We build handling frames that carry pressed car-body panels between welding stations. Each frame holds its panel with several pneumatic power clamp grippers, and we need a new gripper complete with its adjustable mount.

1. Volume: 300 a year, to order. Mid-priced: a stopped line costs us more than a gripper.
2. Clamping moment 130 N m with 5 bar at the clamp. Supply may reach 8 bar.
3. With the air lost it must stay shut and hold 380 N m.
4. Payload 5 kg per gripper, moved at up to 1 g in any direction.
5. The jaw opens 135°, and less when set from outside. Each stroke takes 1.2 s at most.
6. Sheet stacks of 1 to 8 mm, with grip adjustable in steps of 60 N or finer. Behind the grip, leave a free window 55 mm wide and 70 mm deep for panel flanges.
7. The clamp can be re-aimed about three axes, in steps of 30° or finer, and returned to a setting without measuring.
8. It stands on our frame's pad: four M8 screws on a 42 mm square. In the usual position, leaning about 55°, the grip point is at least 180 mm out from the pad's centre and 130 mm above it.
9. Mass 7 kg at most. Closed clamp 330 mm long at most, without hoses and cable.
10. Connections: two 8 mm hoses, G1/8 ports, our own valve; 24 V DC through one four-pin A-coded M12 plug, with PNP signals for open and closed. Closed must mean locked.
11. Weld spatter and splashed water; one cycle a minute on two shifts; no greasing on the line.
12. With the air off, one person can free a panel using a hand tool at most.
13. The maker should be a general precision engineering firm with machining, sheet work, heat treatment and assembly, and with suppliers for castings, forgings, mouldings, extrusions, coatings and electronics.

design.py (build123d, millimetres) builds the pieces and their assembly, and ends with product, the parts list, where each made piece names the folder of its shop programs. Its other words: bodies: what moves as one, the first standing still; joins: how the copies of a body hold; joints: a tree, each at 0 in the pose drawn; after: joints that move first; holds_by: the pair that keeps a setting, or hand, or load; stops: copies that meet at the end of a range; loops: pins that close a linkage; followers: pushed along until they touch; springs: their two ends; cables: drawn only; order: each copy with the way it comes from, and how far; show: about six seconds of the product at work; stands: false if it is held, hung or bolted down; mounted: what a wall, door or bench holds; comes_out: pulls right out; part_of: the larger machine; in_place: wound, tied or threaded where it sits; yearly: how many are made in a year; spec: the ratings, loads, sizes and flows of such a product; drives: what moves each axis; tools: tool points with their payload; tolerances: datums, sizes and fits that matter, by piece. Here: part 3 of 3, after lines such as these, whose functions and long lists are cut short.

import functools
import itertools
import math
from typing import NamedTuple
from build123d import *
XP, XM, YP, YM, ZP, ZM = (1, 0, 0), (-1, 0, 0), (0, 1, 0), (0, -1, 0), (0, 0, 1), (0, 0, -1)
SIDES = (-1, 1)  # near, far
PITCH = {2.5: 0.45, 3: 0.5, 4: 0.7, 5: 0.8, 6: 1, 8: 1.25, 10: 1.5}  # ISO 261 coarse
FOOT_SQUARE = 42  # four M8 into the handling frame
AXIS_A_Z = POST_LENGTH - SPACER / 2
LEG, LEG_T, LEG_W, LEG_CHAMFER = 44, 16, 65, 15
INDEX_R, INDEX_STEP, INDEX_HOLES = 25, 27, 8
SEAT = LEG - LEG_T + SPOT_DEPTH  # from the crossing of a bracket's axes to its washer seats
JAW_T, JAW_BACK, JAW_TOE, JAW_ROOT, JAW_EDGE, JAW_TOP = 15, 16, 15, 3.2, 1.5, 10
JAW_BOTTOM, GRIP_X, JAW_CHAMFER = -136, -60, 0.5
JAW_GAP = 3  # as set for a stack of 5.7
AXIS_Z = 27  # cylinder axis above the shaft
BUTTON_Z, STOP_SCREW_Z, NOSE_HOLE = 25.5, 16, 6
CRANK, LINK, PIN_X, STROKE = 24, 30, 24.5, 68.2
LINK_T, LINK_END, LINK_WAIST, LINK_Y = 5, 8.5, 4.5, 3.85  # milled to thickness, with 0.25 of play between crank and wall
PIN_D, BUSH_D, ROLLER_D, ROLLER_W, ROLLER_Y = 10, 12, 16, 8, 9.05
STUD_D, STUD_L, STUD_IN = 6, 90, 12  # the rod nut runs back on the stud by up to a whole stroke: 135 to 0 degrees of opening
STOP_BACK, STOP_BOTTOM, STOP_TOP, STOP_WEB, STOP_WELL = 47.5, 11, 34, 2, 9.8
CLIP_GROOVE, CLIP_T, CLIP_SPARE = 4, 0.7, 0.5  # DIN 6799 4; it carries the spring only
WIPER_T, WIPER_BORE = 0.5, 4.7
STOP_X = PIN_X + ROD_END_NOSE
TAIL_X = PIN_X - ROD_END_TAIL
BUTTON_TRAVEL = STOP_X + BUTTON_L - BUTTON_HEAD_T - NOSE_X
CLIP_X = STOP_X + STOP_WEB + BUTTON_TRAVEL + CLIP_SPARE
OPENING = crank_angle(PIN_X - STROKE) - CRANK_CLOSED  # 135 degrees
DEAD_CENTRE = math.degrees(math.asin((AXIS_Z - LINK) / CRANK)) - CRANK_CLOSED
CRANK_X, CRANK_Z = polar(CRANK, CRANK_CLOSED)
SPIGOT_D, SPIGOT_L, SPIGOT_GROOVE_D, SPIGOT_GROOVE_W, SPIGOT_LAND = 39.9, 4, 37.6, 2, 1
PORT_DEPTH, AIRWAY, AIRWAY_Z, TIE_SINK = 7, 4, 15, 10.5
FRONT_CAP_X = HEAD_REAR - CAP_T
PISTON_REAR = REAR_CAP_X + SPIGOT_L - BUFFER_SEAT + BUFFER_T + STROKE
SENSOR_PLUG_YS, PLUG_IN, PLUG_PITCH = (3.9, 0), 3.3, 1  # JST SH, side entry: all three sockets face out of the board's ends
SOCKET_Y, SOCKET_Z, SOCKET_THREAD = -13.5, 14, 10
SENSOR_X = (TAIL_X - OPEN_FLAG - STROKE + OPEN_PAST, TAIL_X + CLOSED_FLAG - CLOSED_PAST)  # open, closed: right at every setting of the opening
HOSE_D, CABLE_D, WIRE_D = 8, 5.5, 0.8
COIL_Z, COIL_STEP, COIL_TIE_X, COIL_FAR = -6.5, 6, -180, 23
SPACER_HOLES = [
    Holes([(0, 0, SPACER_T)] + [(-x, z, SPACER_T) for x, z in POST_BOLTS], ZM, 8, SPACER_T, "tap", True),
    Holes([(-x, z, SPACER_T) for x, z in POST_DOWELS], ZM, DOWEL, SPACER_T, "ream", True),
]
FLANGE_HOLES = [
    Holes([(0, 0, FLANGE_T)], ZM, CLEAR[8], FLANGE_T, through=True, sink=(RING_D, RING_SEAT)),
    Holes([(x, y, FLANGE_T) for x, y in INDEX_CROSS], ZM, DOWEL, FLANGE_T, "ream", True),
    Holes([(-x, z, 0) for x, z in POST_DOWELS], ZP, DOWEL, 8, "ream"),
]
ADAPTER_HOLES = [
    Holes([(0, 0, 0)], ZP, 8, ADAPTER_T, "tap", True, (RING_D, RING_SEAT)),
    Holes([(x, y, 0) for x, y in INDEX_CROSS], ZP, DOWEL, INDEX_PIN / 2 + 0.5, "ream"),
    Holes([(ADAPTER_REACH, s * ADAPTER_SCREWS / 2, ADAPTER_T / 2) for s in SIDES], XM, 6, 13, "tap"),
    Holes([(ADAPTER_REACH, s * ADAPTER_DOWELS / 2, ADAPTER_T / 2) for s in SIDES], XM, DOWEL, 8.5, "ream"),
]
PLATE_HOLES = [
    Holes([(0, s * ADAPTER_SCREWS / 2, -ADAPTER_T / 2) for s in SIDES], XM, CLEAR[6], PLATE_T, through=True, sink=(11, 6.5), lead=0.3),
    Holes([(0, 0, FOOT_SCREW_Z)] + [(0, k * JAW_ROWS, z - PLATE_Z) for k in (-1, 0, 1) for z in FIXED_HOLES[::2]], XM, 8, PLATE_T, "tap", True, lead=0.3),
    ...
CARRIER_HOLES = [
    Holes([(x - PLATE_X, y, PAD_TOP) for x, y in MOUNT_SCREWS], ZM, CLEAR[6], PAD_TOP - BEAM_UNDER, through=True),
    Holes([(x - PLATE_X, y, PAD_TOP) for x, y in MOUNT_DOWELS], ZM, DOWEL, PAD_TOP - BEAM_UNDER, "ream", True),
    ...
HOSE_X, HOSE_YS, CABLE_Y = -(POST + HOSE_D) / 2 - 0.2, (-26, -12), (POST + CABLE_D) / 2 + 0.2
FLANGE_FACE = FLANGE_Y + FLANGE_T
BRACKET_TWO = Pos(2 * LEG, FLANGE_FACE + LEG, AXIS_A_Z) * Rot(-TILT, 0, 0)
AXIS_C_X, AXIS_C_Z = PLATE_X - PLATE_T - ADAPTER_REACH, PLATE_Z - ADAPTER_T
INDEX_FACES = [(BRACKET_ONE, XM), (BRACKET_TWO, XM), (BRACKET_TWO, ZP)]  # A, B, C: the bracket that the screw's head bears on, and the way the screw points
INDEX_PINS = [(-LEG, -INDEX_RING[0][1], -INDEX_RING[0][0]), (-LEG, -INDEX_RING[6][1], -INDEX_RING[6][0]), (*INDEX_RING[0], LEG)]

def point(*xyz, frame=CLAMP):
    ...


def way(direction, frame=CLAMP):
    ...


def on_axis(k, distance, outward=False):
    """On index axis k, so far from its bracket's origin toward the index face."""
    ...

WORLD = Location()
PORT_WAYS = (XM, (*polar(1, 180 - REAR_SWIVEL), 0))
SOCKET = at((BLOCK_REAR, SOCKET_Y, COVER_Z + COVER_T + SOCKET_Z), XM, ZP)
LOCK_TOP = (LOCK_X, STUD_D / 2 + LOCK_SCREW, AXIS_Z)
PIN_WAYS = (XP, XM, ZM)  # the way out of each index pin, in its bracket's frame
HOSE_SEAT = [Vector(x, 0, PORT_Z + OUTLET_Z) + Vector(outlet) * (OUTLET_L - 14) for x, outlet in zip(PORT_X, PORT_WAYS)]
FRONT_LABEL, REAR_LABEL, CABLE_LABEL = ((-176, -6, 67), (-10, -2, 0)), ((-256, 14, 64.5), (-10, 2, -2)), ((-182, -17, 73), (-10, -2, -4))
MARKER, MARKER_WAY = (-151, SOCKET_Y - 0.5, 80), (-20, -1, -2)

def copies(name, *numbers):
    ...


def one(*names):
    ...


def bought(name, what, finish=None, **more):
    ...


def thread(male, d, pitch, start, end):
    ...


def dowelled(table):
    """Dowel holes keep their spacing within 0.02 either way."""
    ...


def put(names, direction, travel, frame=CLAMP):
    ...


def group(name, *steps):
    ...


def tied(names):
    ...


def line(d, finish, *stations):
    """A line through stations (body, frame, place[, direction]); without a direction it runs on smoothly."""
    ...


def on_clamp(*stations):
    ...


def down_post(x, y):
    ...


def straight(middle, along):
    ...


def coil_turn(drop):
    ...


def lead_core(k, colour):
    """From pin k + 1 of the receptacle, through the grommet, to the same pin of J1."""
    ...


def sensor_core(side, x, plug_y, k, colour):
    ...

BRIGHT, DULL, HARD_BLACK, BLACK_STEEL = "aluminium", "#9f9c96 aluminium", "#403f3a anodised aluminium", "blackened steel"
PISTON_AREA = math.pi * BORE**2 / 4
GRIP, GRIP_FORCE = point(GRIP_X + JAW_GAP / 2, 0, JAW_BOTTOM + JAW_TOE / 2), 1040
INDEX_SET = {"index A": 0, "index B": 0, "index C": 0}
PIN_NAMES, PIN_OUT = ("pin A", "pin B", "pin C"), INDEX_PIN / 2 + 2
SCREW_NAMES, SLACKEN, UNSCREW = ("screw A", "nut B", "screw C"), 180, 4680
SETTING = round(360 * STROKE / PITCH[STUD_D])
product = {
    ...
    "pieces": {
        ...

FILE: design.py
        **bought("Sensor screw", "ISO4762 M3x12", BLACK_STEEL),
        **bought("Board screw", "ISO4762 M2.5x8"),
        **bought("Light pipe", "light pipe with head, 2 x 9", "clear", material="PC", grams=0.05),
        **bought("Grommet", "slit rubber grommet with flange, for a 6 mm hole", "black rubber", material="rubber NBR", grams=0.15),
        **bought("Block screw", "ISO10642 M3x10"),
        **bought("Receptacle", "M12 panel receptacle, A-coded, 4 pins, 30 V 4 A", "nickel", material="brass", grams=9, threads=[thread(True, SOCKET_THREAD, 1, 0, -6), thread(True, 12, 1, 14, 4.5)]),
        **bought("Plug", "M12 cordset, straight, 4 cores, 30 V 4 A", "#f0d800 plastic", material="PVC", grams=8),
        **bought("Coupling nut", "M12 cordset, straight, 4 cores, 30 V 4 A", "black paint", material="brass", grams=6, threads=[thread(False, 12, 1, 4.5, 14)]),
        **bought("Cable marker", "clear marker sleeve 28 mm", "clear", material="PVC", grams=0.8),
        **bought("Label holder", "clear tie-on label holder 28 mm", "clear", material="PVC", grams=0.4),
        **bought("Cable label tie", "cable tie 2.5 mm", "white plastic", material="PA6", grams=0.2, flexible=True),
        **bought("Hose label tie", "cable tie 2.5 mm", "black plastic", material="PA6", grams=0.2, flexible=True),
        **bought("Coil tie", "cable tie 2.5 mm", "white plastic", material="PA6", grams=0.2, flexible=True),
        **bought("Rod tie", "cable tie 2.5 mm", "white plastic", material="PA6", grams=0.3, flexible=True),
        **bought("Strap", "hook-and-loop strap 25 mm", "black fabric", material="fabric", grams=6),
    },
    "bodies": {
        "post": one("Post"),
        "screw A": copies("Index bolt", 2),
        "pin A": copies("Index pin", 1),
        "bracket one": one("Index bracket") + copies("Centring ring", 2) + copies("Index washer", 2, 4),
        "bolt B": one("Index bolt"),
        "nut B": one("Index nut"),
        "pin B": copies("Index pin", 2),
        "bracket two": copies("Index bracket", 2),
        "screw C": one("Index screw"),
        "pin C": copies("Index pin", 3),
        "clamp": one("Adapter", "Back plate", "Carrier", "Carrier screw", "Fixed packer", "Spare shim screw", "Fixed jaw", "Near head half", "Far head half", "Breather", "Lock plug", "Hard stop", "Stop washer", "Stop screw", "Button spring", "Button wiper",
                     "Front cap", "Rod bush", "Rod seal", "Cylinder tube", "Rear cap", "Buffer", "Blanking plug", "Cover gasket", "Sensor cover", "Sensor board", "Grommet", "Connector block", "Receptacle", "Plug", "Coupling nut",
                     "Cable marker", "Cable label tie", "Rod tie")
        + [c for name in ("Adapter dowel", "Adapter screw", "Carrier dowel", "Heel screw", "Mount dowel", "Fixed jaw dowel", "Fixed jaw screw", "Head dowel", "Track liner", "Needle cup", "Shaft seal", "Thrust washer", "Tube seal",
                          "Flow regulator", "Sensor", "Sensor screw", "Board screw", "Block screw", "Hose label tie", "Coil tie") for c in copies(name, 1, 2)]
        + [c for name in ("Cover screw", "Light pipe", "Label holder", "Fixed shim") for c in copies(name, 1, 2, 3)] + copies("Moving shim", 3, 4, 5, 6)
        + copies("Mount screw", 1, 2, 3, 4) + copies("Tie rod", 1, 2, 3, 4) + copies("Head screw", *range(1, 7)) + copies("Centring ring", 3) + copies("Index washer", 3),
        "rod end": one("Rod end", "Rod stud", "Roller pin"),
        "piston": one("Piston", "Piston seal", "Wear band", "Piston core seal", "Piston screw", "Piston rod", "Rod nut"),
        "rod lock": one("Rod lock screw"),
        "arm": one("Crank shaft", "Crank pin", "Arm", "Moving packer", "Thin shim", "Foil shim", "Moving jaw") + copies("Arm cap screw", 1, 2, 3, 4)
        + [c for name in ("Arm cap", "Moving shim", "Fine shim", "Moving jaw dowel", "Moving jaw screw", "Needle cage") for c in copies(name, 1, 2)],
        "near link": copies("Link", 1) + copies("Link bush", 1, 2),
        "far link": copies("Link", 2) + copies("Link bush", 3, 4),
        "near roller": one("Roller", "Roller needles"),
        "far roller": ["Roller-2", "Roller needles-2"],
        "button": one("Release button", "Button clip"),
    },
    # Socket cap screws are grade 12.9. Screws are set with medium thread locker; stud, rod nut and piston screw with the strong grade.
    # The stud is driven by its socket; rod nut and piston screw are tightened against the flats of nut and rod.
    # The head is packed for life with 15 g of lithium EP grease with MoS2, NLGI 2, on needles, thrust washers, pins, links, tracks and walls. Bore, rod and seals get 3 g of cylinder grease.
    # Sealant lies on the head's split, under the connector block and on the regulators' threads
    "joins": [
        ["Drive rivet-1", "Post-1", "press"],
        ["Strap-1", "Post-1", "tie"],
        *[[f"{pin}-{n}", f"{seat}-1", "press"] for n in (1, 2) for pin, seat in (("Spacer dowel", "Post"), ("Spacer dowel", "Flange"), ("Adapter dowel", "Adapter"), ("Carrier dowel", "Back plate"), ("Mount dowel", "Carrier"),
                                                                                  ("Fixed jaw dowel", "Back plate"), ("Moving jaw dowel", "Arm"), ("Head dowel", "Near head half"))],
        *[[f"{piece}-{n}", half, "press"] for n, half in enumerate(one("Near head half", "Far head half"), 1) for piece in ("Track liner", "Needle cup")],
        *[[f"Link bush-{n}", f"Link-{(n + 1) // 2}", "press"] for n in (1, 2, 3, 4)],
        *[[f"Light pipe-{n}", "Sensor cover-1", "glue"] for n in (1, 2, 3)],
        ["Crank pin-1", "Crank shaft-1", "press"],
        ["Roller pin-1", "Rod end-1", "press"],
        ["Rod bush-1", "Front cap-1", "press"],
        ["Buffer-1", "Rear cap-1", "press"],
        ["Grommet-1", "Sensor cover-1", "press"],
        ["Rod tie-1", "Tie rod-3", "tie"],
        ["Cable label tie-1", "Label holder-1", "tie"],
        ["Hose label tie-1", "Label holder-2", "tie"],
        ["Hose label tie-2", "Label holder-3", "tie"],
    ],

    "joints": [
        # An index joint is slackened, unpinned, turned to where two holes meet (27 degrees apart at most), pinned and tightened. B and C end where pieces meet.
        # Hoses and cable are cut and tied for one setting, and dressed anew for another
        # A pin is 0.02 tight in its bracket and takes about 2 kN to shift, so it stays in at any attitude, also when it is drawn back.
        *[{"name": name, "type": "slide", "on": body, "moves": name, "at": point(*pin, frame=frame), "axis": way(out, frame), "range": [0, LEG_W], "comes_out": True, "holds_by": [f"Index pin-{n}", f"Index bracket-{(n + 1) // 2}"]}
          for n, name, body, out, pin, (frame, _) in zip((1, 2, 3), PIN_NAMES, ("bracket one", "bracket one", "bracket two"), PIN_WAYS, INDEX_PINS, INDEX_FACES)],
        {"name": "bolt B", "type": "hinge", "on": "bracket one", "moves": "bolt B", "at": point(0, 0, 0, frame=on_axis(1, LEG)), "axis": XP, "after": {"nut B": SLACKEN}},
        *[{"name": name, "type": "screw", "on": body, "moves": name, "at": point(0, 0, 0, frame=seat), "axis": way(ZP, seat), "pitch": PITCH[8], "range": [0, UNSCREW], "comes_out": True}
          for name, body, seat in zip(SCREW_NAMES, ("post", "bolt B", "clamp"), (on_axis(0, SEAT), on_axis(1, 2 * LEG - SEAT, True), on_axis(2, SEAT)))],
        {"name": "index A", "type": "hinge", "on": "post", "moves": "bracket one", "at": [0, FLANGE_FACE, AXIS_A_Z], "axis": YP, "after": {"screw A": SLACKEN, "pin A": PIN_OUT}, "holds_by": ["Flange-1", "Index bracket-1"]},
        {"name": "index B", "type": "hinge", "on": "bracket one", "moves": "bracket two", "at": point(-LEG, 0, 0, frame=BRACKET_TWO), "axis": XP, "range": [-147, 170], "after": {"nut B": SLACKEN, "pin B": PIN_OUT}, "holds_by": ["Index bracket-1", "Index bracket-2"]},
        {"name": "index C", "type": "hinge", "on": "bracket two", "moves": "clamp", "at": point(AXIS_C_X, 0, AXIS_C_Z), "axis": way(ZP), "range": [-91, 97], "after": {"screw C": SLACKEN, "pin C": PIN_OUT}, "holds_by": ["Index bracket-2", "Adapter-1"]},
        {"name": "stroke", "type": "slide", "on": "clamp", "moves": "rod end", "at": point(PISTON_REAR, 0, AXIS_Z), "axis": way(XP), "range": [-STROKE, 0], "after": INDEX_SET},
        # The opening is set from outside, with the air off, the arm open and both plugs out: slacken the lock screw through the far wall, and turn the piston screw's socket until the arm stands right.
        # That takes 0.4 N m, against the 15 N m that the rod's joints are tightened to. The lock screw meets its hole at whole turns only, each 1 mm of stroke, so the nut's round top always faces the sensor.
        {"name": "rod lock", "type": "screw", "on": "piston", "moves": "rod lock", "at": point(*LOCK_TOP), "axis": way(YP), "pitch": PITCH[4], "range": [0, SLACKEN]},
        {"name": "opening", "type": "screw", "on": "rod end", "moves": "piston", "at": point(TAIL_X, 0, AXIS_Z), "axis": way(XM), "pitch": PITCH[STUD_D], "range": [0, SETTING],
         "after": {"rod lock": SLACKEN}, "holds_by": ["Rod lock screw-1", "Rod stud-1"]},
        {"name": "arm", "type": "hinge", "on": "clamp", "moves": "arm", "at": point(0, 0, 0), "axis": way(YP), "range": [round(-OPENING, 1), round(-DEAD_CENTRE, 3)]},
        *[{"name": f"{side} link", "type": "hinge", "on": "arm", "moves": f"{side} link", "at": point(CRANK_X, s * (LINK_Y + LINK_T / 2), CRANK_Z), "axis": way(YM)} for s, side in zip(SIDES, ("near", "far"))],
        *[{"name": f"{side} roller", "type": "hinge", "on": "rod end", "moves": f"{side} roller", "at": point(PIN_X, s * (ROLLER_Y + ROLLER_W / 2), AXIS_Z), "axis": way(YM)} for s, side in zip(SIDES, ("near", "far"))],
        # With the air off, a tap of a soft mallet on the hardened button breaks the toggle: 340 N over the first millimetre at the rated grip. Empty, a thumb does it.
        {"name": "release", "type": "slide", "on": "clamp", "moves": "button", "at": point(STOP_X, 0, BUTTON_Z), "axis": way(XM), "range": [0, BUTTON_TRAVEL]},
    ],
    "loops": [{"between": [f"{side} link", "rod end"], "at": point(PIN_X, s * (LINK_Y + LINK_T / 2), AXIS_Z), "axis": way(YM)} for s, side in zip(SIDES, ("near", "far"))],
    "stops": [
        {"joint": "stroke", "at": 0, "between": ["Rod end-1", "Hard stop-1"]},
        {"joint": "stroke", "at": -STROKE, "between": ["Piston-1", "Buffer-1"]},
        {"joint": "opening", "at": SETTING, "between": ["Piston-1", "Buffer-1"]},
        {"joint": "release", "at": BUTTON_TRAVEL, "between": ["Release button-1", "Near head half-1"]},
    ],
    "followers": [{"joint": "release", "between": ["Release button-1", "Rod end-1"], "toward": 1}],
    "springs": [{"copy": "Button spring-1", "from": ["button", point(CLIP_X + CLIP_T, 0, BUTTON_Z)], "to": ["clamp", point(STOP_BACK - WIPER_T, 0, BUTTON_Z)]}],
    # At 5 bar the piston pushes with 628 N and pulls with 551 N. The links rock on hardened bushes and the rollers run on needles, so that it locks and unlocks the rated grip.
    # Past centre the toggle holds without air.
    # Arm and jaws move in the open, as on every such clamp: the cell's guarding keeps hands away.
    "drives": [{"joint": "stroke", "by": ["Cylinder tube-1", "Piston-1"], "rated": round(0.5 * PISTON_AREA), "peak": round(0.8 * PISTON_AREA), "speed": 70}],
    "tools": [{"on": "Moving jaw-1", "at": GRIP, "payload_kg": 5}],
    # Air: 2 to 8 bar from the cell's two-coil 5/2 valve, by two 8 mm hoses to the flow regulators; the rear one closes the arm, the front one opens it.
    # 24 V DC (10 to 30 V, 0.35 A at most) comes from a fused output of the cell's controller by the yellow cable: M12 pin 1 plus, pin 3 minus, pin 2 open, pin 4 closed.
    # The receptacle's lead plugs into J1 of the sensor board; the open sensor plugs into J2 and the closed sensor into J3 (PNP, 150 mA each).
    # The cell's stop circuit leaves the valve where it is, so a stop never opens the jaws.
    "cables": [
        line(HOSE_D, "#0a6cd6 plastic", *on_clamp((HOSE_SEAT[0], XM), (HOSE_SEAT[0] + Vector(XM) * 16, XM), *straight(*FRONT_LABEL), (-212, -13, 65), (-240, -14, 55)),
             ("bracket two", WORLD, (-40, 150, 238)), ("bracket one", WORLD, (-61, 48, 186)), ("post", WORLD, (-46, -10, 130)), *down_post(HOSE_X, HOSE_YS[0])),
        line(HOSE_D, "#0a6cd6 plastic", *on_clamp((HOSE_SEAT[1], PORT_WAYS[1]), *straight(*REAR_LABEL), (-292, 8, 44)),
             ("bracket two", WORLD, (-59, 160, 237)), ("bracket one", WORLD, (-62, 80, 221)), ("post", WORLD, (-50, 30, 196)), ("post", WORLD, (-38, 2, 152)), *down_post(HOSE_X, HOSE_YS[1])),
        line(CABLE_D, "#f0d800 plastic", ("clamp", SOCKET, (0, 0, 46), ZP), *on_clamp(*straight(MARKER, MARKER_WAY), CABLE_LABEL, (-205, -27, 56), (-223, -32, 27), (-225, -30, -6), (-215, -14, -18),
             ((COIL_TIE_X, COIL_FAR, COIL_Z - 2 * COIL_STEP), (10, 2, 0)), *coil_turn(COIL_STEP), *coil_turn(0), (-157, 36, -12), (-149, 45, -36), (-162, 44, -57)),
             ("bracket two", WORLD, (74, 132, 137)), ("bracket one", WORLD, (29, 80, 133)), ("post", WORLD, (6, 45, 128)), *down_post(0, CABLE_Y)),
        *[lead_core(k, colour) for k, colour in enumerate(("brown", "white", "blue", "black"))],
        *[sensor_core(side, x, y, k, colour) for side, x, y in zip(SIDES, SENSOR_X, SENSOR_PLUG_YS) for k, colour in zip((-1, 0, 1), ("brown", "black", "blue"))],
    ],
    "order": [
        group("near half", {"put": one("Near head half")}, put(one("Shaft seal"), YP, 25), put(one("Needle cup", "Needle cage"), YP, 25), put(one("Track liner"), YP, 25), put(copies("Head dowel", 1, 2), YP, 30)),
        group("far half", {"put": one("Far head half")}, put(copies("Shaft seal", 2), YM, 25), put(["Needle cup-2", "Needle cage-2"], YM, 25), put(copies("Track liner", 2), YM, 25), put(one("Breather"), ZM, 10), put(one("Lock plug"), YP, 10)),
        group("near link", {"put": copies("Link", 1)}, put(copies("Link bush", 1, 2), YM, 8)),
        group("far link", {"put": copies("Link", 2)}, put(copies("Link bush", 3, 4), YP, 8)),
        # Grease holds the needles in a roller's bore until the pin is in.
        *[group(f"{side} roller", {"put": copies("Roller", n)}, put(copies("Roller needles", n), YP, 10)) for n, side in ((1, "near"), (2, "far"))],
        group("crank", {"put": one("Crank shaft")}, put(one("Crank pin"), YP, 20)),
        group("rod end", {"put": one("Rod end")}, put(one("Roller pin"), YP, 30), put(one("Rod stud"), XM, 15)),
        group("stop", {"put": one("Release button")}, put(one("Button wiper"), XM, 20), put(one("Button spring"), XM, 20), put(one("Button clip"), ZM, 10), put(one("Hard stop"), XM, 20)),
        group("rod", {"put": one("Piston rod")}, put(one("Rod nut"), XP, 15), put(one("Rod lock screw"), YP, 10)),
        group("piston", {"put": one("Piston")}, put(one("Piston seal"), XM, 10), put(one("Wear band"), XP, 10), put(one("Piston core seal"), XP, 10)),
        group("front cap", {"put": one("Front cap")}, put(one("Rod seal"), XP, 25), put(one("Rod bush"), XP, 20), put(copies("Tube seal", 1), XM, 10),
              put(["@rod"], XP, 35), put(["@piston"], XM, 10), put(one("Piston screw"), XM, 25)),
        group("rear cap", {"put": one("Rear cap")}, put(copies("Tube seal", 2), XP, 10), put(one("Buffer"), XP, 10), put(one("Blanking plug"), XM, 10)),
        group("block", {"put": one("Connector block")}, put(one("Receptacle"), XM, 10)),
        group("cover", {"put": one("Sensor cover")}, put(copies("Light pipe", 1, 2, 3), ZP, 12), put(one("Grommet"), ZM, 15), put(["@block"], ZP, 10), put(copies("Block screw", 1, 2), ZM, 15), put(one("Sensor board"), ZM, 20),
              put(copies("Board screw", 1, 2), ZM, 12), put(copies("Sensor", 1, 2), YM, 15), put(copies("Sensor screw", 1, 2), YM, 15)),
        *[group(f"{side} cap", {"put": copies("Arm cap", n)}, put(copies("Arm cap screw", 2 * n - 1, 2 * n), XM, 30)) for n, side in ((1, "near"), (2, "far"))],
        # The rod, in its front cap, is screwed onto the stud by the piston screw's socket, with the lock screw slack.
        group("clamp", {"put": ["@near half"]}, put(one("Thrust washer"), YP, 35), put(["@near roller"], YP, 40), put(["@near link"], YP, 35), put(["@crank"], YP, 60), put(["@rod end"], YP, 45), put(["@stop"], YP, 35),
              put(["@far link"], YP, 35), put(["@far roller"], YP, 30), put(copies("Thrust washer", 2), YP, 30), put(["@far half"], YP, 40), put(copies("Head screw", *range(1, 7)), YP, 40),
              put(one("Stop washer"), XP, 12), put(one("Stop screw"), XP, 20), put(["@front cap"], XM, 90),
              put(one("Cylinder tube"), XM, 25), put(["@rear cap"], XM, 10), put(copies("Tie rod", 1, 2, 3, 4), XM, 135), put(copies("Flow regulator", 1, 2), ZP, 20),
              put(one("Cover gasket"), ZP, 10), put(["@cover"], ZP, 30), put(copies("Cover screw", 1, 2, 3), ZP, 15),
              put(["@near cap"], YM, 15), put(["@far cap"], YP, 15), put(one("Arm"), XP, 60), put(copies("Moving jaw dowel", 1, 2), XM, 15),
              *[put([leaf], YP, 20) for leaf in ("Moving packer-1", "Fine shim-1", "Moving shim-1", "Foil shim-1", "Thin shim-1", "Fine shim-2", "Moving shim-2")],
              put(one("Moving jaw"), XM, 15), put(copies("Moving jaw screw", 1, 2), XP, 45)),
        group("mount", {"put": one("Adapter")}, put(copies("Adapter dowel", 1, 2), XP, 15), put(one("Back plate"), XP, 15), put(copies("Adapter screw", 1, 2), XP, 30), put(copies("Carrier dowel", 1, 2), XP, 15),
              put(one("Carrier"), XP, 30), put(one("Carrier screw"), XP, 40), put(copies("Heel screw", 1, 2), XM, 25),
              *[put([leaf], XM, 15) for leaf in copies("Fixed shim", 2, 3) + copies("Moving shim", 3, 4, 5, 6)], put(one("Spare shim screw"), XM, 15)),
        {"put": one("Post")},
        put(one("Identity plate"), YM, 10, WORLD), put(one("Drive rivet"), YM, 10, WORLD), put(copies("Spacer dowel", 1, 2), YP, 15, WORLD), put(one("Spacer"), YP, 35, WORLD), put(one("Flange"), YP, 15, WORLD),
        put(copies("Post washer", 1, 2), YM, 10, WORLD), put(copies("Post bolt", 1, 2), YM, 75, WORLD),
        put(copies("Centring ring", 1), YP, 10, WORLD), put(copies("Index bracket", 1), YP, 10, WORLD), put(copies("Index pin", 1), YP, 30, WORLD), put(copies("Index washer", 1), YP, 20, WORLD), put(copies("Index bolt", 2), YP, 50, WORLD),
        put(copies("Centring ring", 2), XP, 10), put(copies("Index bracket", 2), XP, 10), put(copies("Index pin", 2), XM, 30), put(copies("Index washer", 2), XP, 20), put(one("Index bolt"), XP, 55),
        put(copies("Index washer", 4), XM, 20), put(one("Index nut"), XM, 20),
        put(copies("Centring ring", 3), ZP, 10), put(["@mount"], ZP, 10), put(copies("Index pin", 3), ZM, 30), put(copies("Index washer", 3), ZM, 20), put(one("Index screw"), ZM, 40),
        put(copies("Fixed jaw dowel", 1, 2), XP, 15), put(one("Fixed packer"), YP, 50), put(one("Fixed shim"), YP, 50), put(one("Fixed jaw"), XP, 15), put(copies("Fixed jaw screw", 1, 2), XP, 40),
        put(copies("Mount dowel", 1, 2), ZP, 15), {"put": ["@clamp"], "path": [way((0, 0, 10)), way((0, 130, 0))]}, put(copies("Mount screw", 1, 2, 3, 4), ZM, 45),
        put(one("Plug", "Coupling nut"), XM, 20),
        {"put": one("Cable marker"), "in_place": "threaded"}, put(copies("Label holder", 1, 2, 3), ZP, 20),
        tied(one("Cable label tie", "Rod tie") + copies("Hose label tie", 1, 2) + copies("Coil tie", 1, 2)), {"put": one("Strap"), "in_place": "wound"},
    ],
    "show": [
        {"move": {"stroke": -STROKE, **INDEX_SET}, "seconds": 1.1},
        {"move": {"stroke": 0, **INDEX_SET}, "seconds": 1.1},
        {"move": {**dict.fromkeys(SCREW_NAMES, SLACKEN), **dict.fromkeys(PIN_NAMES, PIN_OUT), **INDEX_SET}, "seconds": 0.3},
        {"move": {"index A": -18, "index B": INDEX_STEP, "index C": INDEX_STEP}, "seconds": 1},
        {"move": INDEX_SET, "seconds": 1},
        {"move": {**dict.fromkeys(SCREW_NAMES + PIN_NAMES, 0), **INDEX_SET}, "seconds": 0.3},
        {"move": {"stroke": -STROKE / 2, **INDEX_SET}, "seconds": 0.7},
        {"move": {"stroke": 0, **INDEX_SET}, "seconds": 0.7},
    ],
    "tolerances": {name: dowelled(table) for name, table in (("Spacer", SPACER_HOLES), ("Flange", FLANGE_HOLES), ("Adapter", ADAPTER_HOLES), ("Back plate", PLATE_HOLES), ("Carrier", CARRIER_HOLES))},
    "spec": {
        "grams": 5500,  # an estimate: 4 kg for the unit and 1.5 kg for post, spacer and flange
        "volts": 24,
        "work": [{"drive": "stroke", "by": "fluid", "out": "arm", "travel": 135, "newtons": 130000, "rated": round(0.5 * PISTON_AREA)}],  # 130 N m as the links come to centre
        "loads": [{"in": "Cylinder tube-1", "bar": 8}, {"joint": "arm", "newton_metres": 380},
                  {"on": "Fixed jaw-1", "newtons": GRIP_FORCE, "way": way(XM), "at": point(GRIP_X - JAW_GAP / 2, 0, JAW_BOTTOM + JAW_TOE / 2)},
                  {"on": "Moving jaw-1", "newtons": GRIP_FORCE, "way": way(XP), "at": GRIP}],
        "flows": [{"of": "air", "bar": 8, "in": point(*HOSE_SEAT[1]), "out": point(PISTON_REAR - STROKE / 2, 0, AXIS_Z), "bore": AIRWAY},
                  {"of": "air", "bar": 8, "in": point(*HOSE_SEAT[0]), "out": point(FRONT_CAP_X - SPIGOT_L - 1, 0, AXIS_Z + AIRWAY_Z), "bore": AIRWAY}],
        "mates": [["Front cap-1", "G1/8"], ["Rear cap-1", "G1/8"], ["Post-1", f"holes {FOOT_SQUARE}"]],
    },
}
